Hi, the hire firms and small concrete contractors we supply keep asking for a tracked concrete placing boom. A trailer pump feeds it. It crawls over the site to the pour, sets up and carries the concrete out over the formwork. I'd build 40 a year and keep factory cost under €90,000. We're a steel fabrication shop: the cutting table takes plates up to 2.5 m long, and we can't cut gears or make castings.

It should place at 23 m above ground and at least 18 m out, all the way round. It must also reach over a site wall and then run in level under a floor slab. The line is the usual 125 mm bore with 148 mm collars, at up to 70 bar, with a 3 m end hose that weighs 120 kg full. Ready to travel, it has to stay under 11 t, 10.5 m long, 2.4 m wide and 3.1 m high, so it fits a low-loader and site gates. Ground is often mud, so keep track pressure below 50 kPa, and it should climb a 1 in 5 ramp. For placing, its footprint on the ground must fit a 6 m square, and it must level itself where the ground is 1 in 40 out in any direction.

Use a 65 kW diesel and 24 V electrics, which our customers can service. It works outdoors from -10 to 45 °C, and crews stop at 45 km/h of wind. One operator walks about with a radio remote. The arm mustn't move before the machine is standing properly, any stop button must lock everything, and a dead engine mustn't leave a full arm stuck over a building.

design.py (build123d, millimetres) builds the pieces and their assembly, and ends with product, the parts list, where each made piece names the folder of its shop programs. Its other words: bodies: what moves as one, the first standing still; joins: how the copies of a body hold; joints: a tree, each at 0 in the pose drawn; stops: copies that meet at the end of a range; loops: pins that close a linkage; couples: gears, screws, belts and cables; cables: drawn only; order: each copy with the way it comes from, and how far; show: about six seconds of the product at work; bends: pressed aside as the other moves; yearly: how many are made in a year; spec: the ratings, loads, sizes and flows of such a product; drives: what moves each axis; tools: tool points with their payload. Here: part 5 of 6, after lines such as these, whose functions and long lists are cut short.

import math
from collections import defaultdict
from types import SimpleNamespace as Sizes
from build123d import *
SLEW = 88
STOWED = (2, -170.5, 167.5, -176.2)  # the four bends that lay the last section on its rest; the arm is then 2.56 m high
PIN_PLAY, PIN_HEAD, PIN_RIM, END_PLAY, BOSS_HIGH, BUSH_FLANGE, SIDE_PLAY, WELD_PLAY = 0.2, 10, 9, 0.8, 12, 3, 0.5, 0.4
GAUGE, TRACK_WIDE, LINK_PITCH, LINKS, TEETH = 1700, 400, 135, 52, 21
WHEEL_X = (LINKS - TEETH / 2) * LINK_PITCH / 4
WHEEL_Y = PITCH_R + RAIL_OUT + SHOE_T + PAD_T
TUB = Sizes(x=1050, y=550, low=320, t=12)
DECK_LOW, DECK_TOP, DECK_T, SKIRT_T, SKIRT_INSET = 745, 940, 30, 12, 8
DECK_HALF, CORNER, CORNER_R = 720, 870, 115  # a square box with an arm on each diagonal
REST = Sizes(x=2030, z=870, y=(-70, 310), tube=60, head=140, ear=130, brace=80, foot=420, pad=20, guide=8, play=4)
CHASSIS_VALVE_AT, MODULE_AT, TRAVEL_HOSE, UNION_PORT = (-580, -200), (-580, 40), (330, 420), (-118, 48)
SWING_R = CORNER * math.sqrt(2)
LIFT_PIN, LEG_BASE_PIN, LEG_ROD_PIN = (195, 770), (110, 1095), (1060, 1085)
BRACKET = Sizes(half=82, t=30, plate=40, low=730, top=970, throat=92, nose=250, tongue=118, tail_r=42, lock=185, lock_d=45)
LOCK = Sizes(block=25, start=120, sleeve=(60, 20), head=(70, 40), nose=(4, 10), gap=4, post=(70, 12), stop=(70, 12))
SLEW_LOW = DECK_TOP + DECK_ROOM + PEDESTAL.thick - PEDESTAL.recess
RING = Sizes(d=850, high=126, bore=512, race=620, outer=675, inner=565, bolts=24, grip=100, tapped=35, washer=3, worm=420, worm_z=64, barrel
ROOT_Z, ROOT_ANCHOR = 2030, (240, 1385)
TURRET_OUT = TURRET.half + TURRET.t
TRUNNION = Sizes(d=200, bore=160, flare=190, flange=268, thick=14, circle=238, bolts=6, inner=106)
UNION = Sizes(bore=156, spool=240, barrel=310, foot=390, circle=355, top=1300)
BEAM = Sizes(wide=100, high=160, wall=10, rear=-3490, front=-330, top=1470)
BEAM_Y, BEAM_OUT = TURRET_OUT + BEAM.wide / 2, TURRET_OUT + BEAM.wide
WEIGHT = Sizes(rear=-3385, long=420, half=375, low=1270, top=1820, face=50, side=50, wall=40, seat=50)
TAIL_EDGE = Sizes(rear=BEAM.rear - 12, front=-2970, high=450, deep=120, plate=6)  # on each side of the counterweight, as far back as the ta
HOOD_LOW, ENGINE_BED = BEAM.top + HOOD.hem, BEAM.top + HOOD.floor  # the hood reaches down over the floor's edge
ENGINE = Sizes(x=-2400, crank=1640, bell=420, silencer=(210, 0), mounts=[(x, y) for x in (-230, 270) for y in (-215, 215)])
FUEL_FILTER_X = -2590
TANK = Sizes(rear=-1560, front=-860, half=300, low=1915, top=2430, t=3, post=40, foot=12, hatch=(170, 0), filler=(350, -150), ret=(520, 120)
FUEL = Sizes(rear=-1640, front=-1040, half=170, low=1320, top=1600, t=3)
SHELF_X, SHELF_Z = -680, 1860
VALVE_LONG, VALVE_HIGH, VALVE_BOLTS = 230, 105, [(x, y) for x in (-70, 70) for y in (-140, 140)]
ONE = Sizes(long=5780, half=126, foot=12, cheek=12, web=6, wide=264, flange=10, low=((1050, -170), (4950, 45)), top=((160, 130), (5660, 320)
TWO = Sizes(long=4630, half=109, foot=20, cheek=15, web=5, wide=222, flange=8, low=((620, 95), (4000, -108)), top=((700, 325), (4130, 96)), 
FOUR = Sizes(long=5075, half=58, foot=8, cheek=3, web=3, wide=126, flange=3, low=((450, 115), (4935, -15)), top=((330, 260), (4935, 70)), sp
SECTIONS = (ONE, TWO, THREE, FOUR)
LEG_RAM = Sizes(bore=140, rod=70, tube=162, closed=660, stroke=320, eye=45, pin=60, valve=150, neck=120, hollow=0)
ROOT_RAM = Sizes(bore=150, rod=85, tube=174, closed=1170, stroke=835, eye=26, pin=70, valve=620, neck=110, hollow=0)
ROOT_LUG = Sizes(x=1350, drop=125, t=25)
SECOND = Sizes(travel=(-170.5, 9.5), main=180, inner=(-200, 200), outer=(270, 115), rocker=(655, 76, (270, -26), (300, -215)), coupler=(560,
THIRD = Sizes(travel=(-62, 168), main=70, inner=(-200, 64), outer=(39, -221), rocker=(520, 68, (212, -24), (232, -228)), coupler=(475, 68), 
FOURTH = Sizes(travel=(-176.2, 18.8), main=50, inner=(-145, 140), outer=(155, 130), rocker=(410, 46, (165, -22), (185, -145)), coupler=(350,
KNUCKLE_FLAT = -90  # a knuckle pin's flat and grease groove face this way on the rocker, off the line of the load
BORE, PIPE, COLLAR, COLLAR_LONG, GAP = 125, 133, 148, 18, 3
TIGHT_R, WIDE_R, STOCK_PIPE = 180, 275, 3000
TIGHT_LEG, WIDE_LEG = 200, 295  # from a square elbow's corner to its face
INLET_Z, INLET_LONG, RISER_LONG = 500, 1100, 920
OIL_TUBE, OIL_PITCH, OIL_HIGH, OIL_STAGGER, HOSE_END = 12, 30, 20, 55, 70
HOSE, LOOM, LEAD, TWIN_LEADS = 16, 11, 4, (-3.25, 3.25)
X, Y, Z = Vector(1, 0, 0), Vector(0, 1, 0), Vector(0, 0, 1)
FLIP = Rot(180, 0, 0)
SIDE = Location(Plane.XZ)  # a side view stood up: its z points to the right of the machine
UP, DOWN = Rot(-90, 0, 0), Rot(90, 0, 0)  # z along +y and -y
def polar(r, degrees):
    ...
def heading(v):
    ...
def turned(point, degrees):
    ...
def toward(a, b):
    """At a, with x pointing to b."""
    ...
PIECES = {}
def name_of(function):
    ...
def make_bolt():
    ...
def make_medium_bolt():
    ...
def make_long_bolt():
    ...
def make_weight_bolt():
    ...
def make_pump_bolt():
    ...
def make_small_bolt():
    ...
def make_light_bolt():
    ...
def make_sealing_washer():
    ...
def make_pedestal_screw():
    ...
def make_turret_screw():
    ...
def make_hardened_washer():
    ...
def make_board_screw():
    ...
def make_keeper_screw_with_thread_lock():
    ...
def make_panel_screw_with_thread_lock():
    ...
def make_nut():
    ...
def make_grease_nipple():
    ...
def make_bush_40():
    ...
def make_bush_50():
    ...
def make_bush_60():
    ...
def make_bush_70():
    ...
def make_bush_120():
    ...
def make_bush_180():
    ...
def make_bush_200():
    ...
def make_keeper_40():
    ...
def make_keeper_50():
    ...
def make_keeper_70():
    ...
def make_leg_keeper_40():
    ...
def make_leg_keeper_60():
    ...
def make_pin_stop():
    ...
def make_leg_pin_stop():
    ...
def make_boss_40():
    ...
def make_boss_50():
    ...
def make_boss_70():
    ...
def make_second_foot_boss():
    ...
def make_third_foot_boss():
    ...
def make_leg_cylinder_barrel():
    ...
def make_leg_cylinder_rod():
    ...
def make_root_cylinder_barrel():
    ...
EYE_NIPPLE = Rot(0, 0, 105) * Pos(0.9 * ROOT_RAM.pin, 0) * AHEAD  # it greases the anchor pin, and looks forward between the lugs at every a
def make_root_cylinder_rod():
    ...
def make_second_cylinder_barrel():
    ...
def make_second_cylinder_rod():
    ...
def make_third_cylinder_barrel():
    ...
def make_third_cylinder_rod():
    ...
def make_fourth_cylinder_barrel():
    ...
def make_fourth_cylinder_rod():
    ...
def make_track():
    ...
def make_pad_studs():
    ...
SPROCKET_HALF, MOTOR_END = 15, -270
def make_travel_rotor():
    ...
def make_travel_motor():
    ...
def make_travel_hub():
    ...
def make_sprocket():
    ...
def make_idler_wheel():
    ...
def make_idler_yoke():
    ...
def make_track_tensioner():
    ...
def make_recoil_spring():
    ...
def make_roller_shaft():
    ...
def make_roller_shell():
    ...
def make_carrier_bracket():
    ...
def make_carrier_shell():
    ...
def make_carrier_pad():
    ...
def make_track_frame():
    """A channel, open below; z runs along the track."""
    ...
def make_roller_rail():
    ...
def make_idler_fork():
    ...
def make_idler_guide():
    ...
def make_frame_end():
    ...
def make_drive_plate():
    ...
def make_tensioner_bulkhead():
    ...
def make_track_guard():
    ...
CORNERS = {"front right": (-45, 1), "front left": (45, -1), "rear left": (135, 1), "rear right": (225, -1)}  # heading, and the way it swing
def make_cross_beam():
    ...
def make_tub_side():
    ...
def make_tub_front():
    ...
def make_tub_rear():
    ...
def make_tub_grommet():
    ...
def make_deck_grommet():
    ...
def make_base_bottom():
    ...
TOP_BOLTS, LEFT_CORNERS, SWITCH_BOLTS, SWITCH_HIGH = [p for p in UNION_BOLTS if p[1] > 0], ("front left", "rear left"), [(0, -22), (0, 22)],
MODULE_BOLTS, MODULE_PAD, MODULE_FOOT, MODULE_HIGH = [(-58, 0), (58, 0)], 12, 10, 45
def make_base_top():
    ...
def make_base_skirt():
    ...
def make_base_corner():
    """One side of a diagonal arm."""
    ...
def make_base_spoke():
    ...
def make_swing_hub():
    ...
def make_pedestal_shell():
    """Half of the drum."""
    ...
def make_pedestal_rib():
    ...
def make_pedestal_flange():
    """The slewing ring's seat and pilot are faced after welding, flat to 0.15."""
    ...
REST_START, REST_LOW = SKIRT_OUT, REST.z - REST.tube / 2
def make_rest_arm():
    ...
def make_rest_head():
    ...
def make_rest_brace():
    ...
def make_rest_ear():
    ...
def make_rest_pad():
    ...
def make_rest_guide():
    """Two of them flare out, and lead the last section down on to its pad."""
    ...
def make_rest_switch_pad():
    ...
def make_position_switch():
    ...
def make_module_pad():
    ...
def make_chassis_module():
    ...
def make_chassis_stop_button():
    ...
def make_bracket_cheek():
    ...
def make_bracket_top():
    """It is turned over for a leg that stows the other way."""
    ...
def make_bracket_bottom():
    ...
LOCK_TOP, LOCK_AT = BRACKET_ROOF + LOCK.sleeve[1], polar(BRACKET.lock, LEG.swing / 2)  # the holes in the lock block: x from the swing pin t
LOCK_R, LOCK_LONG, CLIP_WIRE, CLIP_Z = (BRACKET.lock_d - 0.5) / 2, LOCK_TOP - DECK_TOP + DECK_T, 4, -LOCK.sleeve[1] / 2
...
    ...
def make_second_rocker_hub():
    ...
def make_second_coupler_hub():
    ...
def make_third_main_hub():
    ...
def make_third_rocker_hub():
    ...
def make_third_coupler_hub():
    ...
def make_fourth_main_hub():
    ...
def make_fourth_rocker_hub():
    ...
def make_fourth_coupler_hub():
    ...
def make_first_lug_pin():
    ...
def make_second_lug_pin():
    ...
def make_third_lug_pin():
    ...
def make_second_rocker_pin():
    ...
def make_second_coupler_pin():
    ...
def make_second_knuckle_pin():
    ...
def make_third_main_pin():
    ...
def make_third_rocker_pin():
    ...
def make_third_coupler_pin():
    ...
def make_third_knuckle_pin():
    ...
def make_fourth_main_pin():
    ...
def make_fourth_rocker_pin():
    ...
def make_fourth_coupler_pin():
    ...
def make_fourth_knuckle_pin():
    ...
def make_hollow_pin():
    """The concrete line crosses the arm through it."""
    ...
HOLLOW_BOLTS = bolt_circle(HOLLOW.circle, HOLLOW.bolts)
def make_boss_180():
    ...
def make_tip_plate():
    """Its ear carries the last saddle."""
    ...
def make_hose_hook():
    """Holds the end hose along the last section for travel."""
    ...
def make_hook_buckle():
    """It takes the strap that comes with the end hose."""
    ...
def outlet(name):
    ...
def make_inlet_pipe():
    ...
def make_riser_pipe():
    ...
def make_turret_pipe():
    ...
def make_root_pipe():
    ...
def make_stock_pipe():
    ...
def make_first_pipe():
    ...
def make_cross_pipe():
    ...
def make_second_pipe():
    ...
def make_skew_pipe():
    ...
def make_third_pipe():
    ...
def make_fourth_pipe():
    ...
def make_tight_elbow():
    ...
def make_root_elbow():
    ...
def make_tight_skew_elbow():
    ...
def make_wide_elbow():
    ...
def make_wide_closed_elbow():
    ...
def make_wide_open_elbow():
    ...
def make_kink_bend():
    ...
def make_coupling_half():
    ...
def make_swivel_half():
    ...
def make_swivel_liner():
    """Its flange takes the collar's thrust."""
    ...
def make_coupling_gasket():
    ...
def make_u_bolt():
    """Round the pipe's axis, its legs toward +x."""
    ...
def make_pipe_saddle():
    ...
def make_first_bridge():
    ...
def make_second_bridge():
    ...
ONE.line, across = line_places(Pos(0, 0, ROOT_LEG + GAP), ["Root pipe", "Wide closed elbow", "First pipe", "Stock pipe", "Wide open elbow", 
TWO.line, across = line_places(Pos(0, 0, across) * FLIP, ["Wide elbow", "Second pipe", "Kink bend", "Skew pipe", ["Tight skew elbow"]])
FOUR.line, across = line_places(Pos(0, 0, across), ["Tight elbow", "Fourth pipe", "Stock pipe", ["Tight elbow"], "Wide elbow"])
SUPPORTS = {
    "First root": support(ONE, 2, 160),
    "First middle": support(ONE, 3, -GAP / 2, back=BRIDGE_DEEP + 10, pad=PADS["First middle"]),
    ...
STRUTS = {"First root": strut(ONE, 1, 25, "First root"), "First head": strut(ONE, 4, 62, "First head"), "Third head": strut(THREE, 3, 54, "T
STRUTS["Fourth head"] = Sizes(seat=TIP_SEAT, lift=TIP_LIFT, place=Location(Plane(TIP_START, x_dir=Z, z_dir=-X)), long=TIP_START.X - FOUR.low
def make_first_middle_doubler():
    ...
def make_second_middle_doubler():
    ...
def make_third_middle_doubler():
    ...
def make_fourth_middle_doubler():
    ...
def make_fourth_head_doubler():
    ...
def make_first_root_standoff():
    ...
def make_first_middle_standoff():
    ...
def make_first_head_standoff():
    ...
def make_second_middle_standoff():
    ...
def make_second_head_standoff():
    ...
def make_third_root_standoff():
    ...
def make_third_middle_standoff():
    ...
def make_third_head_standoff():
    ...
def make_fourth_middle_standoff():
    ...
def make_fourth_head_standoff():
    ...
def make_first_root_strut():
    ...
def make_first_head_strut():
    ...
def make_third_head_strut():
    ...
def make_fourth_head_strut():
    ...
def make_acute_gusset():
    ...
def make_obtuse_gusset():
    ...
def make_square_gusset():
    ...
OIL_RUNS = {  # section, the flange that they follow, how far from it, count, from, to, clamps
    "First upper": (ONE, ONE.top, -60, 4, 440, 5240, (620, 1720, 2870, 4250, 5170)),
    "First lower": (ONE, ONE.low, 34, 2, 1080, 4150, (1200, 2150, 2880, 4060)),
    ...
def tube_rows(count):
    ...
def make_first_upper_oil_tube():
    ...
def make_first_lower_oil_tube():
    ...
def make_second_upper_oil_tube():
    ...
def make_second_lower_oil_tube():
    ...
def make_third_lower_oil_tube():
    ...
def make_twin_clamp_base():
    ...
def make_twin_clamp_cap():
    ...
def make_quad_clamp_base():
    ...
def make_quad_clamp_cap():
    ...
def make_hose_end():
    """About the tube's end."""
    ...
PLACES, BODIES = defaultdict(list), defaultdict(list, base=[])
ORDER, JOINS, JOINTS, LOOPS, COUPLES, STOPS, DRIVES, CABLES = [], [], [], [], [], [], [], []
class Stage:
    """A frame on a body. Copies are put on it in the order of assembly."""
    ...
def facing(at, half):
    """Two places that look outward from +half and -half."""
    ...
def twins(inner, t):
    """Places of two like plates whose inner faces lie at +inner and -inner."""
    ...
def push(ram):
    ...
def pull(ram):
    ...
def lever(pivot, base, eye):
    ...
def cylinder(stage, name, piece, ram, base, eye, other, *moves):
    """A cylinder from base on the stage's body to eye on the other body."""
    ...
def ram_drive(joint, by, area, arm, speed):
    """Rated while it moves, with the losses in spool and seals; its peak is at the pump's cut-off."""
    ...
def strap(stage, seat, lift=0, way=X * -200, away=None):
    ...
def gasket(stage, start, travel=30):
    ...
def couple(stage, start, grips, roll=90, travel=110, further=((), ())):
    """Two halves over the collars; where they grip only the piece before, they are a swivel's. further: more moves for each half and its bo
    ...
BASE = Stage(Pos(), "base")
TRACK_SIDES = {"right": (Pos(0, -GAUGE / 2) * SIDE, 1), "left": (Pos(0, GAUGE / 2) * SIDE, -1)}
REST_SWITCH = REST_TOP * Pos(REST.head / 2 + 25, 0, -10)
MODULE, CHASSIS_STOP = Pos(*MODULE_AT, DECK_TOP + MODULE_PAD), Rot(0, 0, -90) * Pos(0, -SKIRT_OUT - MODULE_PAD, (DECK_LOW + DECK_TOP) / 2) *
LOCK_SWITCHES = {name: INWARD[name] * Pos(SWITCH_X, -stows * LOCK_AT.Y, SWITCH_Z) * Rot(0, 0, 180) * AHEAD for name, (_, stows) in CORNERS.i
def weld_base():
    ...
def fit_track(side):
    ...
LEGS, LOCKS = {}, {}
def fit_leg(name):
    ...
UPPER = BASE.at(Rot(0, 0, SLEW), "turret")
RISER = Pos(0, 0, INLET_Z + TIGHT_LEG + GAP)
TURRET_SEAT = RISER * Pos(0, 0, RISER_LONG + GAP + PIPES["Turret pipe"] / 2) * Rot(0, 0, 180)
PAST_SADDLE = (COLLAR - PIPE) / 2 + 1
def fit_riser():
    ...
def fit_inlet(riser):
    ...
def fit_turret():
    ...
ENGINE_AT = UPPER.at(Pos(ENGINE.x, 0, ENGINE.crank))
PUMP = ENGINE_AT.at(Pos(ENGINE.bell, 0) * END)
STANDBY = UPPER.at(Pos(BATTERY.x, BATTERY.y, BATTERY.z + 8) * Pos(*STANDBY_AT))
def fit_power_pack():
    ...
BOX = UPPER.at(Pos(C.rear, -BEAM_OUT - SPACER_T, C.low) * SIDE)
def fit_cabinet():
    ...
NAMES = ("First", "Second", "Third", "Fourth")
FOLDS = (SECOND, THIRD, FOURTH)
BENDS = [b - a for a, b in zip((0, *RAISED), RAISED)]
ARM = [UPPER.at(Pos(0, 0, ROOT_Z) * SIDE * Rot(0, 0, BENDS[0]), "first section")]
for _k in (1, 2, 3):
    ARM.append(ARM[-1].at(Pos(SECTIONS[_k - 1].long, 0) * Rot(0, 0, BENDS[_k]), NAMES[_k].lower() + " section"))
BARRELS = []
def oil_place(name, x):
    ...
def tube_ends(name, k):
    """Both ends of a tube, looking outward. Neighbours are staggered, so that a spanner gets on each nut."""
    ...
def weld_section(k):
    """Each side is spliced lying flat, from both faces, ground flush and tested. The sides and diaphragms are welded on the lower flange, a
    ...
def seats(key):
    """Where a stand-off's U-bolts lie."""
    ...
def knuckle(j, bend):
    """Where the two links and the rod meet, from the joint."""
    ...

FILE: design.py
def fit_root(riser):
    s, view = ARM[0], UPPER.at(SIDE)
    low, top = RISER * Pos(0, 0, RISER_LONG + GAP), Pos(0, 0, ROOT_Z - TIGHT_LEG) * Rot(0, 0, -90)
    gasket(BASE, low)
    upright = UPPER.put("Turret pipe", low, out=[Z * 20, X * PAST_SADDLE, Z * 600])
    couple(UPPER.at(body="base"), low, riser, 0, 200, 2 * [[Z * 700]])
    strap(UPPER, TURRET_SEAT, way=X * -300, away=X * -500)
    gasket(UPPER, top)
    view.fit(weld_section(0), s.body, Y * 600)
    swing = {"at": UPPER.point(0, -10 - TIGHT_R, ROOT_Z + 5 - TIGHT_R), "axis": UPPER.way(X), "angle": 90}  # it is threaded in through the right bearing
    bend = UPPER.step(UPPER.place("Root elbow", top), Y * -200, turn=swing)
    couple(UPPER, top, upright + bend, 90, 200, [[X * 400], [Z * 900]])
    for place in facing((0, ROOT_Z), TURRET_OUT):
        view.at(place).put("Trunnion", out=[Z * 150, X * 500])
        view.at(place).screw("Bolt", TRUNNION_BOLTS, TRUNNION.thick, 100, X * 500)
    view.joint("root", s.body, (0, ROOT_Z), range=[-BENDS[0], 90 - BENDS[0]])
    base, anchor = lug_place(ONE, ROOT_LUG).position, Vector(ROOT_ANCHOR) - Vector(0, ROOT_Z)
    parts, barrel_ = cylinder(s, "root", "Root", ROOT_RAM, base, turned(anchor, -BENDS[0]), "turret", polar(400, -80))
    BARRELS.append(barrel_)
    Stage(PLACES["Root cylinder rod"][0], "root rod").put("Grease nipple", EYE_NIPPLE, travel=20)
    s.pin("First lug pin", base)
    view.put("Anchor pin", Pos(*ROOT_ANCHOR), travel=420)
    for place in ANCHOR_PLACES:
        view.at(Pos(*ROOT_ANCHOR) * place).keep(ROOT_RAM.pin)
    ram_drive("root", parts, push(ROOT_RAM), lever((0, 0), base, anchor), 1.5)


def fit_fold(k):
    j, name, outer = FOLDS[k - 1], NAMES[k], ARM[k]
    inner, label, d = ARM[k - 1].at(Pos(SECTIONS[k - 1].long, 0)), name.lower(), j.ram.pin
    outer.fit(weld_section(k), outer.body, X * 900)
    if j is SECOND:
        left = inner.at(Pos(0, 0, -ONE.half - BOSS_HIGH) * FLIP)
        left.put("Hollow pin")
        left.screw("Bolt", HOLLOW_BOLTS, PIN_HEAD)
    else:
        inner.pin(name + " main pin")
    inner.joint(label, outer.body, range=[a - BENDS[k] for a in j.travel])
    meet = knuckle(j, BENDS[k])
    for kind, owner, at, layer in (("rocker", inner, Vector(j.inner), 1), ("coupler", inner.at(body=outer.body), turned(j.outer, BENDS[k]), 0)):
        link_ = inner.at(toward(at, meet), f"{label} {kind}")
        g = link_.aside()
        press = g.hub(f"{name} {kind} hub", d, j.rooms[1 - layer], [])
        hub_, plates = BODIES[g.body][-1:], []
        for place, side in zip(twins(j.ram.eye + SIDE_PLAY + layer * (j.t[0] + SIDE_PLAY), j.t[layer]), (1, -1)):
            plates += g.put(f"{name} {kind}", place, out=Z * 150 * side, weld=hub_)
        if layer:
            g.stop(name + " knuckle pin", (j.rocker[0], 0), plates, KNUCKLE_FLAT)
        else:
            g.put(name + " knuckle bush", *facing((j.coupler[0], 0), coupler_middle(j)), travel=60, each=plates, kind="press")
        press()
        link_.fit(g, g.body, *([Y * -700 if j is THIRD else X * 700] if layer else [polar(195, -32), polar(700, 50)] if j is SECOND else [polar(700, 22)]))
        owner.pin(f"{name} {kind} pin", at, 0 if layer else BENDS[k])
        owner.joint(g.body, g.body, at)
    LOOPS.append({"between": [label + " rocker", label + " coupler"], "at": inner.point(meet), "axis": inner.way(Z)})
    base = lug_place(SECTIONS[k - 1], j.lug).position - X * SECTIONS[k - 1].long
    parts, barrel_ = cylinder(inner, label, name, j.ram, base, meet, label + " rocker", polar(4 * d, heading(meet - base) - 90), Z * 600)  # square to the rod, whose shoulder passes the coupler's eyes
    BARRELS.append(barrel_)
    inner.pin(NAMES[k - 1] + " lug pin", base)
    inner.at(body=label + " rocker").pin(name + " knuckle pin", meet, heading(meet - Vector(j.inner)) + KNUCKLE_FLAT)
    # Each is rated at its shortest lever among the bends at which all beyond it can lie level; the fourth pulls its section up from under.
    lengths = [(knuckle(j, bend) - base).length for bend in range(-90 if j is SECOND else round(j.travel[0]), round(j.travel[1]) + 1)]
    least = min(b - a for a, b in zip(lengths, lengths[1:])) / math.radians(1)
    ram_drive(label, parts, pull(j.ram) if j is FOURTH else push(j.ram), least, j.speed)


def fit_line():
    """Each section's run is coupled on the floor and laid on its saddles; swivels join the runs on the arm's four pins."""
    laid = {(0, -1): ["Root elbow-1"]}

    def lay(stage, k, n, travel=100):
        laid[k, n] = stage.put(*SECTIONS[k].line[n], travel=travel)

    def seal(stage, k, n):
        gasket(stage if n else stage.at(body=[UPPER, *ARM][k].body), SECTIONS[k].line[n][1])

    for n in (0, 5):  # the short pipes at the trunnion and through the hollow pin
        seal(ARM[0], 0, n)
        lay(ARM[0], 0, n, 600)
    seal(ARM[0], 0, 1)
    for k, run in ((0, range(1, 5)), (1, range(5)), (3, range(4)), (2, range(4))):
        stage, g = ARM[k], ARM[k].aside()
        for n in run:
            if k or n > 1:
                seal(g, k, n)
            lay(g, k, n)
            if n > run[0]:
                couple(g, SECTIONS[k].line[n][1], laid[k, n - 1] + laid[k, n], 0 if (k, n) in ((1, 4), (2, 3)) else 90)
        stage.fit(g, NAMES[k].lower() + " line", *([Vector(5, 0, -64), Y * 500] if k == 3 else [Z * (-600 if k else 600)]))
        for key in SUPPORTS:
            if key.startswith(NAMES[k]):
                for seat in seats(key):
                    strap(stage, seat)
                if key in STRUTS:
                    strap(stage, STRUTS[key].seat, STRUTS[key].lift)
    seal(ARM[3], 3, 4)
    tip_gasket = BODIES[ARM[3].body][-1]
    lay(ARM[3].at(body="fourth outlet"), 3, 4)
    couple(ARM[3], FOUR.line[4][1], laid[3, 3], travel=400)
    ARM[3].joint("outlet", "fourth outlet", FOUR.line[4][1].position, holds_by=[tip_gasket, *laid[3, 4]])  # the end hose's weight turns it down
    for k, n in ((0, 1), (0, 5)):
        couple(ARM[k], SECTIONS[k].line[n][1], laid[k, n - 1] + laid[k, n], travel=400)
    for k, owner in enumerate([UPPER, *ARM[:3]]):
        couple(ARM[k].at(body=owner.body), SECTIONS[k].line[0][1], laid[(k - 1, len(SECTIONS[k - 1].line) - 1) if k else (0, -1)], travel=400 if k else 135, further=2 * [[] if k else [X * 700]])
    return laid[3, 4][0], ARM[3].point((FOUR.line[-1][1] * outlet(FOUR.line[-1][0])).position)


weld_base()
for _side in TRACK_SIDES:
    fit_track(_side)
for _corner in CORNERS:
    fit_leg(_corner)
RISER_PIPE = fit_riser()
fit_turret()
fit_inlet(RISER_PIPE)
fit_power_pack()
fit_cabinet()
fit_root(RISER_PIPE)
for _k in (1, 2, 3):
    fit_fold(_k)
TIP_ELBOW, TIP = fit_line()

# ---------------------------------------------------------------- hoses and cables



def cable(d, *through, finish="black rubber"):
    CABLES.append({"d": d, "finish": finish, "through": list(through)})


def ram_port(stage, ram, side, face):
    """Into a holding valve, on its face toward the rod (1) or toward the eye (-1)."""
    return stage.spot((ram.valve + 45 * face, 21 * side, ram.tube / 2 + 22), X * -face)


def tube_end(name, k, start):
    """At the mouth of a tube's hose end, looking along the section."""
    stage = ARM[SECTIONS.index(OIL_RUNS[name][0])]
    return stage.at(tube_ends(name, k)[not start]).spot((0, 0, HOSE_END), -Z if start else Z)


def union_port(degrees):
    return UPPER.spot(polar((UNION.bore + UNION.spool) / 4, degrees) + Z * UNION.top, -Z)


def hose_arm():
    """At each joint the hoses hang in a free loop, longer than the worst end of its travel asks."""
    one, two, three = ARM[:3]

    def from_valve(k):
        """Up from a work port, over the shelf's right edge, and down into the loop behind the root."""
        x, y, lane = SHELF_X + 50 * (k % 2) - 25, valve_rows(5)[k // 2], 20 * (k // 2)
        return [UPPER.spot((x, y, SHELF_Z + 10 + VALVE_HIGH), Z), UPPER.spot((x + 30, -190, 2070 + lane), (0.6, -1)), one.spot(polar(420 - 25 * (k % 2), 138) + Z * (225 + lane), polar(1, -BENDS[0]))]

    for k, side in enumerate((-1, 1)):
        cable(HOSE, *from_valve(k), one.spot((20, 130 - 20 * k, 226), (1, -0.3)), one.spot((330, -65 - 20 * k, 175), (1, -0.3)), one.spot((640, -100 - 20 * k, 146), X), tube_end("First lower", 1 - k, True))
        cable(HOSE, *from_valve(2 + k), one.spot((20, 170 - 20 * k, 226), (1, -0.3)), one.spot((330, -55 - 20 * k, 197), (1, -0.3)), one.spot((900, -110 - 20 * k, 180), X), one.spot((1060 - 30 * k, -240, 160), -Y),
              ram_port(BARRELS[0], ROOT_RAM, -side, -1))
        for stage, section, fold, run, barrel_ in zip(ARM, SECTIONS, FOLDS, ("First lower", "Second lower", "Third lower"), BARRELS[1:]):
            x, turn = fold.lug.x + fold.ram.valve + 170, barrel_.spot((fold.ram.valve + 260 + 25 * k, 70, section.half + 40), -Y)
            cable(OIL_TUBE, tube_end(run, k, False), stage.at(oil_place(run, x)).spot((0, tube_rows(2)[k], 40), X), turn, ram_port(barrel_, fold.ram, -side, 1))
        cable(HOSE, tube_end("Second upper", k, False), two.spot((TWO.long - 60, 22 * k - 45, 160), (1, -0.15)), three.spot((-55 + 22 * k, -140, 160), polar(1, -40)), tube_end("Third lower", k, True))
    for k in range(4):
        cable(HOSE, *from_valve(4 + k), one.spot((40, 215 - 22 * (k % 2), 215 + 22 * (k // 2)), (1, -0.4)), tube_end("First upper", 3 - k, True))
        run = "Second upper" if k > 1 else "Second lower"
        cable(HOSE, tube_end("First upper", k, False), one.spot((ONE.long - 200, 200 + 24 * k, 174), X), two.spot(polar(175 + 18 * k, 160) + Z * 174, polar(1, 65)), two.spot((270, 190 + 24 * k, 165), X), tube_end(run, k % 2, True))

def hose_turret():
    s, pump, under = UPPER, ENGINE.x + ENGINE.bell, SHELF_Z + 10
    cable(64, s.spot((TANK.rear - 75, SUCTION[0], TANK.low + SUCTION[1] - 130), -Z), PUMP.spot((SUCTION[0], 0, 140), -Z))  # suction, DN50
    cable(28, PUMP.spot((-20, 40, 250), Z), s.spot((-900, -10, 1690), X), s.spot((SHELF_X, 0, under), Z))  # pressure
    cable(10, PUMP.spot((15, 105, 230), Z), s.spot((-880, 38, 1745), X), s.spot((SHELF_X, 38, under), Z))  # load sensing
    filter_ = Vector(TANK.rear + TANK.ret[0], TANK.ret[1], TANK.top + 28)

    def from_cooler(k):
        """Down through the floor and forward in clamps on the left beam and the tank: the hood and the floor lie between it and the exhaust."""
        y, row = COOLER.y[k], COOLER.rows[1 - k]
        *beam, tank = [[s.at(place).spot((x, row, COOLER.high), X) for x in (-20, 20)] for place in (*BEAM_CLAMPS, Pos(TANK.rear, 0, TANK.low) * TANK_CLAMP)]
        under_beam = [s.spot((COOLER.x + 60, 215 + 25 * k, BEAM_LOW - 72 + 38 * k), (0.6, 1)), s.spot((COOLER.x + 270, BEAM_OUT + 50, BEAM_LOW - 30 + 50 * k), (1, 0, 0.4))]
        return [*[s.spot((COOLER.x, y, z), -Z) for z in (RADIATOR_LOW, BEAM.top - WEIGHT.seat)], *under_beam, *beam[0], *beam[1], s.spot((-1700 + row, TANK.half + COOLER.high, 1720), Z), *tank]

    cable(COOLER.hose, *from_cooler(0), s.spot((TANK.front, TANK.half + COOLER.high, 1980), X), s.spot((SHELF_X, 125, under + 50), -Y))  # the valve bank's return to the oil cooler
    cable(COOLER.hose, *from_cooler(1), s.spot((filter_.X - 120, TANK.half + 70, TANK.top - 100), (0.4, 0, 1)), s.spot((filter_.X - 25, TANK.half - 25, filter_.Z + 14), (0.3, -1)), s.spot(filter_ + Y * 48, -Y))  # and on to the filter
    cable(20, s.spot((TANK.rear - PORT_LONG, STANDBY_SUCTION[0], TANK.low + STANDBY_SUCTION[1]), -X), s.spot((-1780, 280, 1860), (-0.3, 0.8, -1)), STANDBY.spot((80, 0, 260), -Z), STANDBY.spot((80, 0, 115), -Z))  # the emergency pump's suction
    cable(12, STANDBY.spot((120, 0, 115), Z), s.spot((-1550, 400, 1830), (1, -0.3)), s.spot((-900, 300, 1860), X), s.spot((SHELF_X - 40, 215, under + 22), -Y), s.spot((SHELF_X - 40, 125, under + 30), -Y))  # and its pressure line
    cable(20, PUMP.spot((72, 40, 150), X), s.spot((-1770, 160, 1820), Z), s.spot((TANK.rear - PORT_LONG, PUMP_DRAIN[0], TANK.low + PUMP_DRAIN[1]), X))  # the pump's case drain
    cable(20, s.spot((TANK.front + PORT_LONG, UNION_DRAIN[0], TANK.low + UNION_DRAIN[1]), X), s.spot((-760, UNION_DRAIN[0], 1930), -Z), s.spot((-750, UNION_DRAIN[0], 1700), -Z), s.spot((-480, -70, 1450), X), s.spot((-200, -60, 1445), X), union_port(225))  # the travel motors' case drain
    for d, y, lane, port in ((28, -90, -30, 195), (34, -45, 8, 165), (12, 78, 45, 135)):  # pressure, return and load sensing to the rotary union
        cable(d, s.spot((SHELF_X, y, under), -Z), s.spot((-330, lane, 1490), X), union_port(port))
    for k in range(2):
        y = RING.barrel + 170 + 35 * k
        cable(14, s.spot((SHELF_X + 50 * k - 25, valve_rows(5)[4], under + VALVE_HIGH), Z), s.spot((SHELF_X + 50 + 30 * k, 200, 2080), Y), s.spot((SHELF_X + 50, y, 1500), -Z), s.spot((-RING.worm - 85, y, SLEW_LOW + RING.worm_z), X))
    filler, head = Vector(FUEL.rear + FUEL_LONG / 2, 90, FUEL.top + 30), Vector(FUEL_FILTER_X, FILTER_BOLTS[0][1] - 50, ENGINE_BED + 22)
    cable(10, s.spot(filler - Y * 36, -Y), s.spot((-1600, -130, 1630), -X), s.spot((-1850, -130, 1540), -X), s.spot((-2100, -320, head.Z), -X), s.spot((-2470, -320, head.Z), -X), s.spot(head + X * 8, -Y))  # fuel to the filter
    cable(10, s.spot(head - X * 8, Y), s.spot((-2540, -300, 1640)), s.spot((-2450, -140, 1740), Y))  # and on to the engine
    cable(8, s.spot((pump - 120, 90, 1870), X), s.spot((-1700, 110, 1700)), s.spot(filler - X * 36, X))  # leak-off


def hose_legs():
    """Two hoses to each cylinder, a lead to its pressure switch, and one to the switch that finds its lock pin home."""
    s, (vx, vy), ports = BASE, CHASSIS_VALVE_AT, DECK_TOP + 12 + VALVE_HIGH
    for name, row in (("rear right", 0), ("front right", 1), ("front left", 4), ("rear left", 5)):
        corner, valve, out, front = s.at(Rot(0, 0, CORNERS[name][0])), LEGS[name].at(UP), 1 if row > 2 else -1, "front" in name

        def over_deck(lane):
            way = [s.spot((0, (500 - lane * out) * out, DECK_TOP + 12), X)] * front
            return [*way, corner.spot((850, -lane, DECK_TOP + (14 if front else 110)), X)]

        def to_valve(lane):
            return corner.spot((SWING_R - 20, -lane, LEG_BASE_PIN[1] + 105), X)  # on the swing axis, so that the length stays as the leg swings

        for side in (-1, 1):
            x, y, lane = vx + 25 * side, vy + valve_rows(6)[row], 21 * side * out
            arch = s.spot((x + 25 * front, y + 65 * out, ports + 3 * HOSE), (0.2 * front, out))  # low enough for the slew motor to pass
            cable(HOSE, s.spot((x, y, ports), Z), arch, *[s.spot((-420 + 15 * side, 400 * out, DECK_TOP + 70), (0.7, out, -0.4))] * front, *over_deck(lane), to_valve(lane), ram_port(valve, LEG_RAM, -side * out, -1))
        for lane in (0, -40 * CORNERS[name][1]):
            socket = Vector((20 + 16 * bool(lane)) * (1 if front else -1), 36 * out, MODULE_HIGH)
            start = [s.at(MODULE).spot(socket, Z), s.at(MODULE).spot(socket + Vector(45 if front else -45, 8 * out * bool(lane), 25), X if front else -X)]
            beside = s.spot((vx + (122 + 8 * bool(lane)) * (1 if front else -1), 200 * out, DECK_TOP + 20), Y * out)
            switch, way = s.at(LOCK_SWITCHES[name]), over_deck(lane)
            over_post = [switch.spot((30, 0, -LOCK.post[1] - 8), -X), switch.spot((-48, 0, -4), Z), switch.spot((-20, 0, SWITCH_HIGH / 2), X)]
            cable(5, *start, beside, *(way[:-1] + [corner.spot((880, LOCK_AT.Y * CORNERS[name][1], DECK_TOP + 12), X), *over_post] if lane else way + [to_valve(0), ram_port(valve, LEG_RAM, 0, -1)]))
        lock = LOCKS[name]
        cable(2, lock.at(body=name + " clip").spot((CLIP_EYE[0] - 12, CLIP_EYE[1], CLIP_Z), -X), lock.spot((-90, -25, -15), -Y), lock.spot((-BRACKET.tail_r, -75, -24), X), finish="steel")  # lanyard


def hose_base():
    s, (vx, vy), under, (ux, uy) = BASE, CHASSIS_VALVE_AT, DECK_TOP + 12, UNION_PORT

    def from_union(x, y):
        return [s.spot((x, y, z), -Z) for z in (DECK_TOP, DECK_LOW + 45)]

    def to_valve(x, y, z):
        return [s.spot((vx + x + 150, vy + y + 20, z), (-1, -0.3)), *[s.spot((vx + x, vy + y, high), Z) for high in (DECK_LOW + DECK_T, under)]]

    cable(28, *from_union(ux, -uy), *to_valve(0, -38, 635))  # pressure
    cable(34, *from_union(ux, uy), *to_valve(5, 12, 620))  # return
    cable(12, *from_union(-ux, uy - 10), s.spot((0, 170, 660), -X), *to_valve(-32, 40, 670))  # load sensing
    for side, row in ((-1, 2), (1, 3)):
        lane = side * TRAVEL_HOSE[0]

        def to_motor(k, up):
            return [s.spot((-TUB.x, lane + 12 * k * side, TRAVEL_HOSE[1] + up), -X), s.spot((25 * k - WHEEL_X, side * (GAUGE / 2 + MOTOR_END), WHEEL_Y + 15 + 2 * up), Y * side)]

        for k in (-1, 1):  # a travel motor's two lines, from their work ports over the deck's rear edge
            y = vy + valve_rows(6)[row]
            across = [s.spot((-850 + 10 * k, 0, 650), Y)] * (side > 0)
            cable(18, s.spot((vx + 25 * k, y, under + VALVE_HIGH), Z), s.spot((vx - 85, y + 10 * k, under + VALVE_HIGH + 48), -X), s.spot((-800, y + 10 * k, 850), -Z), *across, *to_motor(k, 0))
        cable(12, *from_union(-ux, 10 * side - uy), s.spot((0, 10 * side - 180, 640), -X), s.spot((-450, 120 * side - 200, 535 + 55 * (side > 0))), s.spot((-800, 0.7 * lane, 590 - 90 * (side < 0))), *to_motor(0, 20))  # its case drain
    module = s.at(MODULE)
    cable(LOOM, *from_union(-ux, uy + 10), s.spot((0, 195, 660), -X), s.spot((vx + 130, -vy - 45, 660), -X), *[s.spot((vx, -vy - 50, z), Z) for z in (DECK_LOW + DECK_T, DECK_TOP - 10)], module.spot((0, 50, 28), -Y))  # supply, CAN and both stop channels
    cable(8, module.spot((-12, -10, MODULE_HIGH), Z), module.spot((-50, -55, MODULE_HIGH + 55), (-1, -1)), s.spot((vx - 90, vy + valve_rows(6)[5], under + 70), -Z))  # the chassis valve's coils
    cable(6, module.spot((-30, 8, MODULE_HIGH), Z), module.spot((-110, 20, MODULE_HIGH + 45), -X), s.at(CHASSIS_STOP).spot((-85, 60, 30), -Y), s.at(CHASSIS_STOP).spot((-36, 0, 30), X))
    arm, switch = REST.y[0] - REST.tube / 2 - 4, s.at(REST_SWITCH)
    cable(5, module.spot((30, -10, MODULE_HIGH), Z), module.spot((85, -15, MODULE_HIGH + 25), X), s.spot((-440, -180, DECK_TOP + 10), (0.2, -1)), s.spot((0, -440, DECK_TOP + 5), X), s.spot((DECK_HALF, -320, DECK_TOP + 6), X),
          s.spot((1000, arm, REST.z), X), s.spot((REST.x - REST.head - 30, arm, REST_LOW - 10), X), s.spot((REST.x, -60, REST_LOW - 10), X), switch.spot((75, -25, -25), Z), switch.spot((20, 0, 13), -X))  # the rest's switch


def wire():
    s, b, e = UPPER, BOX, ENGINE_AT
    plus, minus = [Vector(BATTERY.x + x, BATTERY.y - 60, BATTERY.z + BATTERY.high + 28) for x in (-190, -110)]
    isolator = Vector(BATTERY.x + ISOLATOR_X, BATTERY.y, BATTERY.z + 88)
    cable(14, s.spot(plus, Z), s.spot(plus + Vector(-75, 15, 75), -X), s.spot(isolator + Vector(20, -30), -Z), finish="red rubber")  # battery to the isolator
    cable(14, s.spot(isolator + Vector(-25, -30), Z), s.spot((-1610, 290, 1550), (-0.7, -1)), s.spot((-1850, 0, ENGINE_BED + 22), -Y), s.spot((-1990, -260, 1620)), e.spot((200, -235, 60), Y), finish="red rubber")  # starter
    cable(14, s.spot(minus, Z), s.spot((-1540, 310, 1690), (-1, -0.4)), s.spot((-1830, 200, 1700), -X), e.spot((300, 110, 220), -X))  # engine earth
    cable(11, s.spot(isolator + Vector(-50, 30, -30), -X), STANDBY.spot((100, 75, 150), (-1, 0, 0.2)), STANDBY.spot((-20, 15, 145), -X), finish="red rubber")  # emergency pump
    cable(11, s.spot(minus + Vector(-9, 0, -10), -X), s.spot(minus + Vector(-60, 50, -5), (-0.5, 1)), s.spot((-1600, 500, 1600), -X), STANDBY.spot((20, 55, 240), -X), STANDBY.spot((-55, 15, 165), -Z))  # its earth
    cable(5, e.spot((280, 140, 120), Y), s.spot((-1860, 215, 1600), X), s.spot((-1780, 290, 1640), Y), s.spot((-1850, 400, 1620), (-1, 0.3, -0.3)), STANDBY.spot((-70, -15, 165), -Z))  # its contactor, from the engine's harness
    cable(8, e.spot((-200, -260, 170), -Y), e.spot((0, -320, 130), X), e.spot((170, -235, 60), Y), finish="red rubber")  # alternator
    for side in (-1, 1):  # the tail's two edges, from the engine's harness and under the beams
        y = 15 * side - 45
        cable(5, e.spot((-270, y, -310), -X), s.spot((-2850, y, 1300), -X), s.spot((-2908, y + 80 * side, 1290), Y * side), s.spot((-2908, 330 * side, 1290), Y * side), s.spot((TAIL_EDGE.front, 435 * side, 1350), -X))

    def gland(k, way):
        return [b.spot((GLANDS[k][0], y, GLANDS[k][1]), Y * way) for y in (-30, 14)[::way]]

    def terminal(name, pin, way):
        x, y = terminal_pin(name, pin)
        edge = 1 if y > BOARD[1] / 2 else -1
        return b.spot((BOARD_AT[0] + x, BOARD_AT[1] + y + 8 * edge, BACK_T + 16), Y * edge * way)

    def plug(at, x, way):
        return b.spot((at[0] + x, at[1] - 88, BACK_T + 28), Y * -way)

    def monitor(end, z, way):
        return b.spot((MONITOR_AT[0], MONITOR_AT[1] + 50 * end, BACK_T + z), Y * end * way)

    def contact(at, y, z, way):
        return b.spot((C.wide - 47, at[0] + y, at[1] + z), X * -way)

    for k, (post_, colour) in enumerate(((isolator + Vector(35, 58, -20), "red rubber"), (minus + Vector(0, 9, -10), "black rubber"))):
        x, side = C.rear + GLANDS[0][0] + TWIN_LEADS[k], 8 * k - 4
        across = [s.spot((post_.X, BATTERY.y + 100, post_.Z), Y), s.spot((x, BATTERY.y + 140, 1345), -Z), s.spot((x, BATTERY.y + 60, 1280), -Y), s.spot((x, -300, 1240), -Y)]
        cable(5, s.spot(post_, Y), *across, *[b.spot((x - C.rear, y, GLANDS[0][1]), Y) for y in (-30, 14)], terminal("battery", k, -1), finish=colour)
        cable(LEAD, terminal("controller", k, 1), plug(CONTROLLER_AT, 47 - 8 * k, -1), finish=colour)
        cable(3, terminal("receiver", k, 1), plug(RECEIVER_AT, 8 * k - 43, -1), finish=colour)
        cable(3, monitor(1, 70 + 8 * k, 1), b.spot((390 - 8 * k, 340, STOP_AT[1]), Y), contact(STOP_AT, side, 4, -1), finish="yellow rubber")  # a stop channel, through the button
        cable(3, contact(STOP_AT, side, -4, 1), b.spot((410 - 8 * k, 350, 115), -Y), b.spot((410 - 8 * k, 305, 70), -Z), plug(RECEIVER_AT, 45 - 8 * k, -1), finish="yellow rubber")  # and on to the receiver's contact
        cable(3, monitor(1, 100 - 8 * k, 1), contact(RESET_AT, side, 0, -1), finish="blue rubber")
        cable(3, contact(STOP_AT, side, -4, 1), b.spot((418 - 6 * k, 320, 175), -Y), contact(MODE_AT, side, 4, -1), finish="yellow rubber")  # the mode key's contact, beside the receiver's
        cable(3, contact(MODE_AT, side, -4, 1), b.spot((340, 250 + 6 * k, 136), -X), b.spot((215 - 6 * k, 300, 100), (-1, 0.5, -1)), plug(CONTROLLER_AT, 62 - 10 * k, -1), finish="yellow rubber")
    for k, at in enumerate((MODE_AT, RECOVERY_AT)):  # the keys' inputs
        cable(LEAD, contact(at, 0, 0, 1), b.spot((330, at[0] + 10, 150), -X), b.spot((130 - 14 * k, 280, 110), (-0.5, 1, -1)), plug(CONTROLLER_AT, -39 - 12 * k, -1), finish="grey rubber")
    cable(5, contact(TAIL_KEY_AT, 0, 0, 1), b.spot((300, 85, 125), -X), b.spot((170, 200, 95), (-0.2, 1, -0.2)), plug(CONTROLLER_AT, 35, -1), finish="yellow rubber")  # the tail key's bridges and input
    cable(5, b.spot((AERIAL_AT[0], C.high - 22, AERIAL_AT[1]), -Y), b.spot((AERIAL_AT[0], RECEIVER_AT[1] + 40, BACK_T + 50), -Z))  # aerial
    cable(6, terminal("stop", 2.5, 1), b.spot((330, 70, 35), X), monitor(-1, 45, -1))  # the safety relay's supply, its two outputs and the feedback loop
    cable(5, plug(RECEIVER_AT, -55, 1), b.spot((258, 315, 70), -X), plug(CONTROLLER_AT, 57, -1), finish="purple rubber")  # CAN, and both stop channels into loom 3
    cable(4, plug(CONTROLLER_AT, 31, 1), b.spot((260, 295, 85), X), monitor(1, 45, -1), finish="yellow rubber")  # both channels back from the chassis button
    x = [C.rear + at for at, _ in GLANDS]
    cable(LOOM, plug(CONTROLLER_AT, -57, 1), *gland(1, -1), s.spot((x[1] - 40, -385, 1238), (-1, -0.3)), s.spot((-1780, -195, 1250), (-1, 0.3)), s.spot((-1985, -145, 1490), Z), s.spot((-2060, -245, 1610), (-1, -0.7, 0.3)), s.spot((-2250, -290, 1680)), e.spot((20, -140, 200), Y))  # engine
    cable(LOOM, plug(CONTROLLER_AT, -45, 1), *gland(2, -1), s.spot((x[2] + 10, -310, 1238), (0.3, 1)), s.spot((-880, -140, 1400), Z), s.spot((-835, -140, 1850), Z), s.spot((SHELF_X - 110, valve_rows(5)[0], SHELF_Z + 65), X))  # arm valve coils
    cable(LOOM, plug(CONTROLLER_AT, -33, 1), *gland(3, -1), s.spot((x[3] + 45, -340, 1238), (1, 0.4)), s.spot((-750, -120, 1290)), s.spot((-330, -55, 1390), X), union_port(250))  # slip ring


hose_arm()
hose_turret()
hose_legs()
hose_base()
wire()


def copies(make):
    piece = make()
    return [place * piece for place in PLACES[name_of(make)]]


if __name__ == "__main__":
    assembly = Compound(children=[
        *copies(make_bolt),  # Bolt
        *copies(make_medium_bolt),  # Medium bolt
        *copies(make_long_bolt),  # Long bolt
        *copies(make_weight_bolt),  # Weight bolt
        *copies(make_pump_bolt),  # Pump bolt
        *copies(make_small_bolt),  # Small bolt
        *copies(make_light_bolt),  # Light bolt
        *copies(make_sealing_washer),  # Sealing washer
        *copies(make_pedestal_screw),  # Pedestal screw
        *copies(make_turret_screw),  # Turret screw
        *copies(make_hardened_washer),  # Hardened washer
        *copies(make_board_screw),  # Board screw
        *copies(make_keeper_screw_with_thread_lock),  # Keeper screw with thread lock
        *copies(make_panel_screw_with_thread_lock),  # Panel screw with thread lock
        *copies(make_nut),  # Nut
        *copies(make_grease_nipple),  # Grease nipple
        *copies(make_bush_40),  # Bush 40
        *copies(make_bush_50),  # Bush 50
        *copies(make_bush_60),  # Bush 60
        *copies(make_bush_70),  # Bush 70
        *copies(make_bush_120),  # Bush 120
        *copies(make_bush_180),  # Bush 180
        *copies(make_bush_200),  # Bush 200
        *copies(make_keeper_40),  # Keeper 40
        *copies(make_keeper_50),  # Keeper 50
        *copies(make_keeper_70),  # Keeper 70
        *copies(make_leg_keeper_40),  # Leg keeper 40
        *copies(make_leg_keeper_60),  # Leg keeper 60
        *copies(make_pin_stop),  # Pin stop
        *copies(make_leg_pin_stop),  # Leg pin stop
        *copies(make_boss_40),  # Boss 40
        *copies(make_boss_50),  # Boss 50
        *copies(make_boss_70),  # Boss 70
        *copies(make_second_foot_boss),  # Second foot boss
        *copies(make_third_foot_boss),  # Third foot boss
        *copies(make_leg_cylinder_barrel),  # Leg cylinder barrel
        *copies(make_leg_cylinder_rod),  # Leg cylinder rod
        *copies(make_root_cylinder_barrel),  # Root cylinder barrel
        *copies(make_root_cylinder_rod),  # Root cylinder rod
        *copies(make_second_cylinder_barrel),  # Second cylinder barrel
        *copies(make_second_cylinder_rod),  # Second cylinder rod
        *copies(make_third_cylinder_barrel),  # Third cylinder barrel
        *copies(make_third_cylinder_rod),  # Third cylinder rod
        *copies(make_fourth_cylinder_barrel),  # Fourth cylinder barrel
        *copies(make_fourth_cylinder_rod),  # Fourth cylinder rod
        *copies(make_track),  # Track
        *copies(make_pad_studs),  # Pad studs
        *copies(make_travel_rotor),  # Travel rotor
        *copies(make_travel_motor),  # Travel motor
        *copies(make_travel_hub),  # Travel hub
        *copies(make_sprocket),  # Sprocket
        *copies(make_idler_wheel),  # Idler wheel
        *copies(make_idler_yoke),  # Idler yoke
        *copies(make_track_tensioner),  # Track tensioner
        *copies(make_recoil_spring),  # Recoil spring
        *copies(make_roller_shaft),  # Roller shaft
        *copies(make_roller_shell),  # Roller shell
        *copies(make_carrier_bracket),  # Carrier bracket
        *copies(make_carrier_shell),  # Carrier shell
        *copies(make_carrier_pad),  # Carrier pad
        *copies(make_track_frame),  # Track frame
        *copies(make_roller_rail),  # Roller rail
        *copies(make_idler_fork),  # Idler fork
        *copies(make_idler_guide),  # Idler guide
        *copies(make_frame_end),  # Frame end
        *copies(make_drive_plate),  # Drive plate
        *copies(make_tensioner_bulkhead),  # Tensioner bulkhead
        *copies(make_track_guard),  # Track guard
        *copies(make_cross_beam),  # Cross beam
        *copies(make_tub_side),  # Tub side
        *copies(make_tub_front),  # Tub front
        *copies(make_tub_rear),  # Tub rear
        *copies(make_tub_grommet),  # Tub grommet
        *copies(make_deck_grommet),  # Deck grommet
        *copies(make_base_bottom),  # Base bottom
        *copies(make_base_top),  # Base top
        *copies(make_base_skirt),  # Base skirt
        *copies(make_base_corner),  # Base corner
        *copies(make_base_spoke),  # Base spoke
        *copies(make_swing_hub),  # Swing hub
        *copies(make_pedestal_shell),  # Pedestal shell
        *copies(make_pedestal_rib),  # Pedestal rib
        *copies(make_pedestal_flange),  # Pedestal flange
        *copies(make_rest_arm),  # Rest arm
        *copies(make_rest_head),  # Rest head
        *copies(make_rest_brace),  # Rest brace
        *copies(make_rest_ear),  # Rest ear
        *copies(make_rest_pad),  # Rest pad
        *copies(make_rest_guide),  # Rest guide
        *copies(make_rest_switch_pad),  # Rest switch pad
        *copies(make_position_switch),  # Position switch
        *copies(make_module_pad),  # Module pad
        *copies(make_chassis_module),  # Chassis module
        *copies(make_chassis_stop_button),  # Chassis stop button
        *copies(make_bracket_cheek),  # Bracket cheek
        *copies(make_bracket_top),  # Bracket top
        *copies(make_bracket_bottom),  # Bracket bottom
        *copies(make_swing_lock_pin),  # Swing lock pin
        *copies(make_lock_pin_sleeve),  # Lock pin sleeve
        *copies(make_lock_pin_clip),  # Lock pin clip
        *copies(make_lock_block),  # Lock block
        *copies(make_lock_switch_post),  # Lock switch post
        *copies(make_swing_stop),  # Swing stop
        *copies(make_leg_web),  # Leg web
        *copies(make_leg_ear),  # Leg ear
        *copies(make_leg_back),  # Leg back
        *copies(make_leg_top),  # Leg top
        *copies(make_leg_belly),  # Leg belly
        *copies(make_leg_hub),  # Leg hub
        *copies(make_foot_hub),  # Foot hub
        *copies(make_leg_sleeve),  # Leg sleeve
        *copies(make_foot_plate),  # Foot plate
        *copies(make_foot_ear),  # Foot ear
        *copies(make_foot_gusset),  # Foot gusset
        *copies(make_swing_pin),  # Swing pin
        *copies(make_axle_holder),  # Axle holder
        *copies(make_lift_pin),  # Lift pin
        *copies(make_leg_base_pin),  # Leg base pin
        *copies(make_leg_rod_pin),  # Leg rod pin
        *copies(make_foot_pin),  # Foot pin
        *copies(make_slew_wheel_ring),  # Slew wheel ring
        *copies(make_slew_housing),  # Slew housing
        *copies(make_slew_worm),  # Slew worm
        *copies(make_slew_motor),  # Slew motor
        *copies(make_slew_motor_shaft),  # Slew motor shaft
        *copies(make_union_barrel),  # Union barrel
        *copies(make_union_spool),  # Union spool
        *copies(make_turret_floor),  # Turret floor
        *copies(make_turret_side),  # Turret side
        *copies(make_turret_wall),  # Turret wall
        *copies(make_turret_pipe_stay),  # Turret pipe stay
        *copies(make_valve_shelf),  # Valve shelf
        *copies(make_anchor_sleeve),  # Anchor sleeve
        *copies(make_anchor_lug),  # Anchor lug
        *copies(make_anchor_pin),  # Anchor pin
        *copies(make_trunnion),  # Trunnion
        *copies(make_left_tail_beam),  # Left tail beam
        *copies(make_right_tail_beam),  # Right tail beam
        *copies(make_tail_rung),  # Tail rung
        *copies(make_tail_tie),  # Tail tie
        *copies(make_tail_plate),  # Tail plate
        *copies(make_floor_outrigger),  # Floor outrigger
        *copies(make_weight_stop),  # Weight stop
        *copies(make_weight_seat),  # Weight seat
        *copies(make_tail_tab),  # Tail tab
        *copies(make_tail_eye),  # Tail eye
        *copies(make_weight_face),  # Weight face
        *copies(make_weight_side),  # Weight side
        *copies(make_weight_slab),  # Weight slab
        *copies(make_tail_edge),  # Tail edge
        *copies(make_engine_floor),  # Engine floor
        *copies(make_engine_mount),  # Engine mount
        *copies(make_diesel_engine),  # Diesel engine
        *copies(make_engine_fan),  # Engine fan
        *copies(make_radiator),  # Radiator
        *copies(make_fan_guard),  # Fan guard
        *copies(make_air_filter),  # Air filter
        *copies(make_silencer),  # Silencer
        *copies(make_pump_coupling),  # Pump coupling
        *copies(make_hydraulic_pump),  # Hydraulic pump
        *copies(make_fuel_filter),  # Fuel filter
        *copies(make_hood_right),  # Hood right
        *copies(make_hood_left),  # Hood left
        *copies(make_hood_roof),  # Hood roof
        *copies(make_hood_header),  # Hood header
        *copies(make_hood_post),  # Hood post
        *copies(make_hood_side_rail),  # Hood side rail
        *copies(make_hood_rear_rail),  # Hood rear rail
        *copies(make_tank_post),  # Tank post
        *copies(make_tank_rail),  # Tank rail
        *copies(make_tank_foot),  # Tank foot
        *copies(make_drain_plug),  # Drain plug
        *copies(make_tank_port),  # Tank port
        *copies(make_oil_tank_shell),  # Oil tank shell
        *copies(make_oil_tank_front),  # Oil tank front
        *copies(make_oil_tank_rear),  # Oil tank rear
        *copies(make_oil_tank_lid),  # Oil tank lid
        *copies(make_hatch_gasket),  # Hatch gasket
        *copies(make_tank_hatch),  # Tank hatch
        *copies(make_filler_breather),  # Filler breather
        *copies(make_filler_cap),  # Filler cap
        *copies(make_oil_dipstick),  # Oil dipstick
        *copies(make_hose_clamp_base),  # Hose clamp base
        *copies(make_hose_clamp_cap),  # Hose clamp cap
        *copies(make_return_filter),  # Return filter
        *copies(make_suction_elbow),  # Suction elbow
        *copies(make_fuel_tank_shell),  # Fuel tank shell
        *copies(make_fuel_tank_end),  # Fuel tank end
        *copies(make_fuel_tank_lid),  # Fuel tank lid
        *copies(make_fuel_tank_lug),  # Fuel tank lug
        *copies(make_fuel_filler),  # Fuel filler
        *copies(make_arm_valve_bank),  # Arm valve bank
        *copies(make_chassis_valve_bank),  # Chassis valve bank
        *copies(make_valve_pad),  # Valve pad
        *copies(make_battery_tray),  # Battery tray
        *copies(make_fused_isolator),  # Fused isolator
        *copies(make_emergency_pump),  # Emergency pump
        *copies(make_battery),  # Battery
        *copies(make_cabinet_back),  # Cabinet back
        *copies(make_cabinet_floor),  # Cabinet floor
        *copies(make_cabinet_roof),  # Cabinet roof
        *copies(make_cabinet_jamb),  # Cabinet jamb
        *copies(make_door_seal),  # Door seal
        *copies(make_cabinet_door),  # Cabinet door
        *copies(make_lock_plate),  # Lock plate
        *copies(make_window_gasket),  # Window gasket
        *copies(make_cabinet_window),  # Cabinet window
        *copies(make_hinge_lower_half),  # Hinge lower half
        *copies(make_hinge_upper_half),  # Hinge upper half
        *copies(make_lock_barrel),  # Lock barrel
        *copies(make_lock_seal),  # Lock seal
        *copies(make_lock_plug),  # Lock plug
        *copies(make_lock_cam),  # Lock cam
        *copies(make_lock_nut),  # Lock nut
        *copies(make_emergency_stop_button),  # Emergency stop button
        *copies(make_stop_button_nut),  # Stop button nut
        *copies(make_reset_button),  # Reset button
        *copies(make_reset_button_nut),  # Reset button nut
        *copies(make_mode_key_switch),  # Mode key switch
        *copies(make_mode_switch_nut),  # Mode switch nut
        *copies(make_recovery_key_switch),  # Recovery key switch
        *copies(make_recovery_switch_nut),  # Recovery switch nut
        *copies(make_tail_key_switch),  # Tail key switch
        *copies(make_tail_switch_nut),  # Tail switch nut
        *copies(make_radio_aerial),  # Radio aerial
        *copies(make_aerial_nut),  # Aerial nut
        *copies(make_cable_gland),  # Cable gland
        *copies(make_twin_gland),  # Twin gland
        *copies(make_gland_nut),  # Gland nut
        *copies(make_valve_controller),  # Valve controller
        *copies(make_radio_receiver),  # Radio receiver
        *copies(make_safety_relay),  # Safety relay
        *copies(make_board_standoff),  # Board standoff
        *copies(make_stop_relay_board),  # Stop relay board
        *copies(make_cabinet_spacer),  # Cabinet spacer
        *copies(make_first_foot_cheek),  # First foot cheek
        *copies(make_first_web),  # First web
        *copies(make_first_head_cheek),  # First head cheek
        *copies(make_second_foot_cheek),  # Second foot cheek
        *copies(make_second_right_foot_cheek),  # Second right foot cheek

        *copies(make_second_web),  # Second web
        *copies(make_second_head_cheek),  # Second head cheek
        *copies(make_second_right_head_cheek),  # Second right head cheek
        *copies(make_third_foot_cheek),  # Third foot cheek
        *copies(make_third_right_foot_cheek),  # Third right foot cheek
        *copies(make_third_web),  # Third web
        *copies(make_third_outer_web),  # Third outer web
        *copies(make_third_head_cheek),  # Third head cheek
        *copies(make_third_right_head_cheek),  # Third right head cheek
        *copies(make_fourth_foot_cheek),  # Fourth foot cheek
        *copies(make_fourth_right_foot_cheek),  # Fourth right foot cheek
        *copies(make_fourth_web),  # Fourth web
        *copies(make_fourth_head_cheek),  # Fourth head cheek
        *copies(make_first_top_flange),  # First top flange
        *copies(make_first_bottom_flange),  # First bottom flange
        *copies(make_second_top_flange),  # Second top flange
        *copies(make_second_bottom_flange),  # Second bottom flange
        *copies(make_second_fork_flange),  # Second fork flange
        *copies(make_third_top_flange),  # Third top flange
        *copies(make_third_bottom_flange),  # Third bottom flange
        *copies(make_third_fork_flange),  # Third fork flange
        *copies(make_fourth_top_flange),  # Fourth top flange
        *copies(make_fourth_bottom_flange),  # Fourth bottom flange
        *copies(make_fourth_fork_flange),  # Fourth fork flange
        *copies(make_first_heel_flange),  # First heel flange
        *copies(make_first_nose_flange),  # First nose flange
        *copies(make_second_heel_flange),  # Second heel flange
        *copies(make_third_nose_flange),  # Third nose flange
        *copies(make_fourth_heel_flange),  # Fourth heel flange
        *copies(make_first_diaphragm_a),  # First diaphragm a
        *copies(make_first_diaphragm_b),  # First diaphragm b
        *copies(make_first_diaphragm_c),  # First diaphragm c
        *copies(make_first_diaphragm_d),  # First diaphragm d
        *copies(make_first_diaphragm_e),  # First diaphragm e
        *copies(make_first_diaphragm_f),  # First diaphragm f
        *copies(make_second_diaphragm_a),  # Second diaphragm a
        *copies(make_second_diaphragm_b),  # Second diaphragm b
        *copies(make_second_diaphragm_c),  # Second diaphragm c
        *copies(make_second_diaphragm_d),  # Second diaphragm d
        *copies(make_third_diaphragm_a),  # Third diaphragm a
        *copies(make_third_diaphragm_b),  # Third diaphragm b
        *copies(make_third_diaphragm_c),  # Third diaphragm c
        *copies(make_third_diaphragm_d),  # Third diaphragm d
        *copies(make_fourth_diaphragm_a),  # Fourth diaphragm a
        *copies(make_fork_strip),  # Fork strip
        *copies(make_first_lug),  # First lug
        *copies(make_second_lug),  # Second lug
        *copies(make_third_lug),  # Third lug
        *copies(make_second_rocker),  # Second rocker
        *copies(make_second_coupler),  # Second coupler
        *copies(make_third_rocker),  # Third rocker
        *copies(make_third_coupler),  # Third coupler
        *copies(make_fourth_rocker),  # Fourth rocker
        *copies(make_fourth_coupler),  # Fourth coupler
        *copies(make_second_knuckle_bush),  # Second knuckle bush
        *copies(make_third_knuckle_bush),  # Third knuckle bush
        *copies(make_fourth_knuckle_bush),  # Fourth knuckle bush
        *copies(make_root_hub),  # Root hub
        *copies(make_second_main_hub),  # Second main hub
        *copies(make_second_rocker_hub),  # Second rocker hub
        *copies(make_second_coupler_hub),  # Second coupler hub
        *copies(make_third_main_hub),  # Third main hub
        *copies(make_third_rocker_hub),  # Third rocker hub
        *copies(make_third_coupler_hub),  # Third coupler hub
        *copies(make_fourth_main_hub),  # Fourth main hub
        *copies(make_fourth_rocker_hub),  # Fourth rocker hub
        *copies(make_fourth_coupler_hub),  # Fourth coupler hub
        *copies(make_first_lug_pin),  # First lug pin
        *copies(make_second_lug_pin),  # Second lug pin
        *copies(make_third_lug_pin),  # Third lug pin
        *copies(make_second_rocker_pin),  # Second rocker pin
        *copies(make_second_coupler_pin),  # Second coupler pin
        *copies(make_second_knuckle_pin),  # Second knuckle pin
        *copies(make_third_main_pin),  # Third main pin
        *copies(make_third_rocker_pin),  # Third rocker pin
        *copies(make_third_coupler_pin),  # Third coupler pin
        *copies(make_third_knuckle_pin),  # Third knuckle pin
        *copies(make_fourth_main_pin),  # Fourth main pin
        *copies(make_fourth_rocker_pin),  # Fourth rocker pin
        *copies(make_fourth_coupler_pin),  # Fourth coupler pin
        *copies(make_fourth_knuckle_pin),  # Fourth knuckle pin
        *copies(make_hollow_pin),  # Hollow pin
        *copies(make_boss_180),  # Boss 180
        *copies(make_tip_plate),  # Tip plate
        *copies(make_hose_hook),  # Hose hook
        *copies(make_hook_buckle),  # Hook buckle
        *copies(make_inlet_pipe),  # Inlet pipe
        *copies(make_riser_pipe),  # Riser pipe
        *copies(make_turret_pipe),  # Turret pipe
        *copies(make_root_pipe),  # Root pipe
        *copies(make_stock_pipe),  # Stock pipe
        *copies(make_first_pipe),  # First pipe
        *copies(make_cross_pipe),  # Cross pipe
        *copies(make_second_pipe),  # Second pipe
        *copies(make_skew_pipe),  # Skew pipe
        *copies(make_third_pipe),  # Third pipe
        *copies(make_fourth_pipe),  # Fourth pipe
        *copies(make_tight_elbow),  # Tight elbow
        *copies(make_root_elbow),  # Root elbow
        *copies(make_tight_skew_elbow),  # Tight skew elbow
        *copies(make_wide_elbow),  # Wide elbow
        *copies(make_wide_closed_elbow),  # Wide closed elbow
        *copies(make_wide_open_elbow),  # Wide open elbow
        *copies(make_kink_bend),  # Kink bend
        *copies(make_coupling_half),  # Coupling half
        *copies(make_swivel_half),  # Swivel half
        *copies(make_swivel_liner),  # Swivel liner
        *copies(make_coupling_gasket),  # Coupling gasket
        *copies(make_u_bolt),  # U bolt
        *copies(make_pipe_saddle),  # Pipe saddle
        *copies(make_first_bridge),  # First bridge
        *copies(make_second_bridge),  # Second bridge
        *copies(make_first_middle_doubler),  # First middle doubler
        *copies(make_second_middle_doubler),  # Second middle doubler
        *copies(make_third_middle_doubler),  # Third middle doubler
        *copies(make_fourth_middle_doubler),  # Fourth middle doubler
        *copies(make_fourth_head_doubler),  # Fourth head doubler
        *copies(make_first_root_standoff),  # First root standoff
        *copies(make_first_middle_standoff),  # First middle standoff
        *copies(make_first_head_standoff),  # First head standoff
        *copies(make_second_middle_standoff),  # Second middle standoff
        *copies(make_second_head_standoff),  # Second head standoff
        *copies(make_third_root_standoff),  # Third root standoff
        *copies(make_third_middle_standoff),  # Third middle standoff
        *copies(make_third_head_standoff),  # Third head standoff
        *copies(make_fourth_middle_standoff),  # Fourth middle standoff
        *copies(make_fourth_head_standoff),  # Fourth head standoff
        *copies(make_first_root_strut),  # First root strut
        *copies(make_first_head_strut),  # First head strut
        *copies(make_third_head_strut),  # Third head strut
        *copies(make_fourth_head_strut),  # Fourth head strut
        *copies(make_acute_gusset),  # Acute gusset
        *copies(make_obtuse_gusset),  # Obtuse gusset
        *copies(make_square_gusset),  # Square gusset
        *copies(make_first_upper_oil_tube),  # First upper oil tube
        *copies(make_first_lower_oil_tube),  # First lower oil tube
        *copies(make_second_upper_oil_tube),  # Second upper oil tube
        *copies(make_second_lower_oil_tube),  # Second lower oil tube
        *copies(make_third_lower_oil_tube),  # Third lower oil tube
        *copies(make_twin_clamp_base),  # Twin clamp base
        *copies(make_twin_clamp_cap),  # Twin clamp cap
        *copies(make_quad_clamp_base),  # Quad clamp base
        *copies(make_quad_clamp_cap),  # Quad clamp cap
        *copies(make_hose_end),  # Hose end
    ])

POURING = {"root": -16, "second": 85, "third": -160, "fourth": 75, "outlet": 156}
FOLDED = {"slew": -SLEW, "outlet": 0, **{name: round(stowed - bend, 1) for name, stowed, bend in zip(("root", "second", "third", "fourth"), STOWED, BENDS)}}
LEGS_UP = {name + " lift": 35 for name in CORNERS}

product = {
    "name": "Tracked concrete placing boom, 23 m",
    "yearly": 40,

    "pieces": PIECES,
    "bodies": BODIES,
    "joins": JOINS,  # splices, hubs and lugs are bevelled and welded right through; the bevels are left out
    "joints": JOINTS,  # each has its whole travel; the operator keeps the arm off the base, and the tail off raised legs
    "loops": LOOPS,
    "couples": COUPLES,
    "stops": STOPS,
    "bends": [[f"Lock pin clip-{k}", f"Lock pin sleeve-{k}"] for k in range(1, len(CORNERS) + 1)],
    "drives": DRIVES,
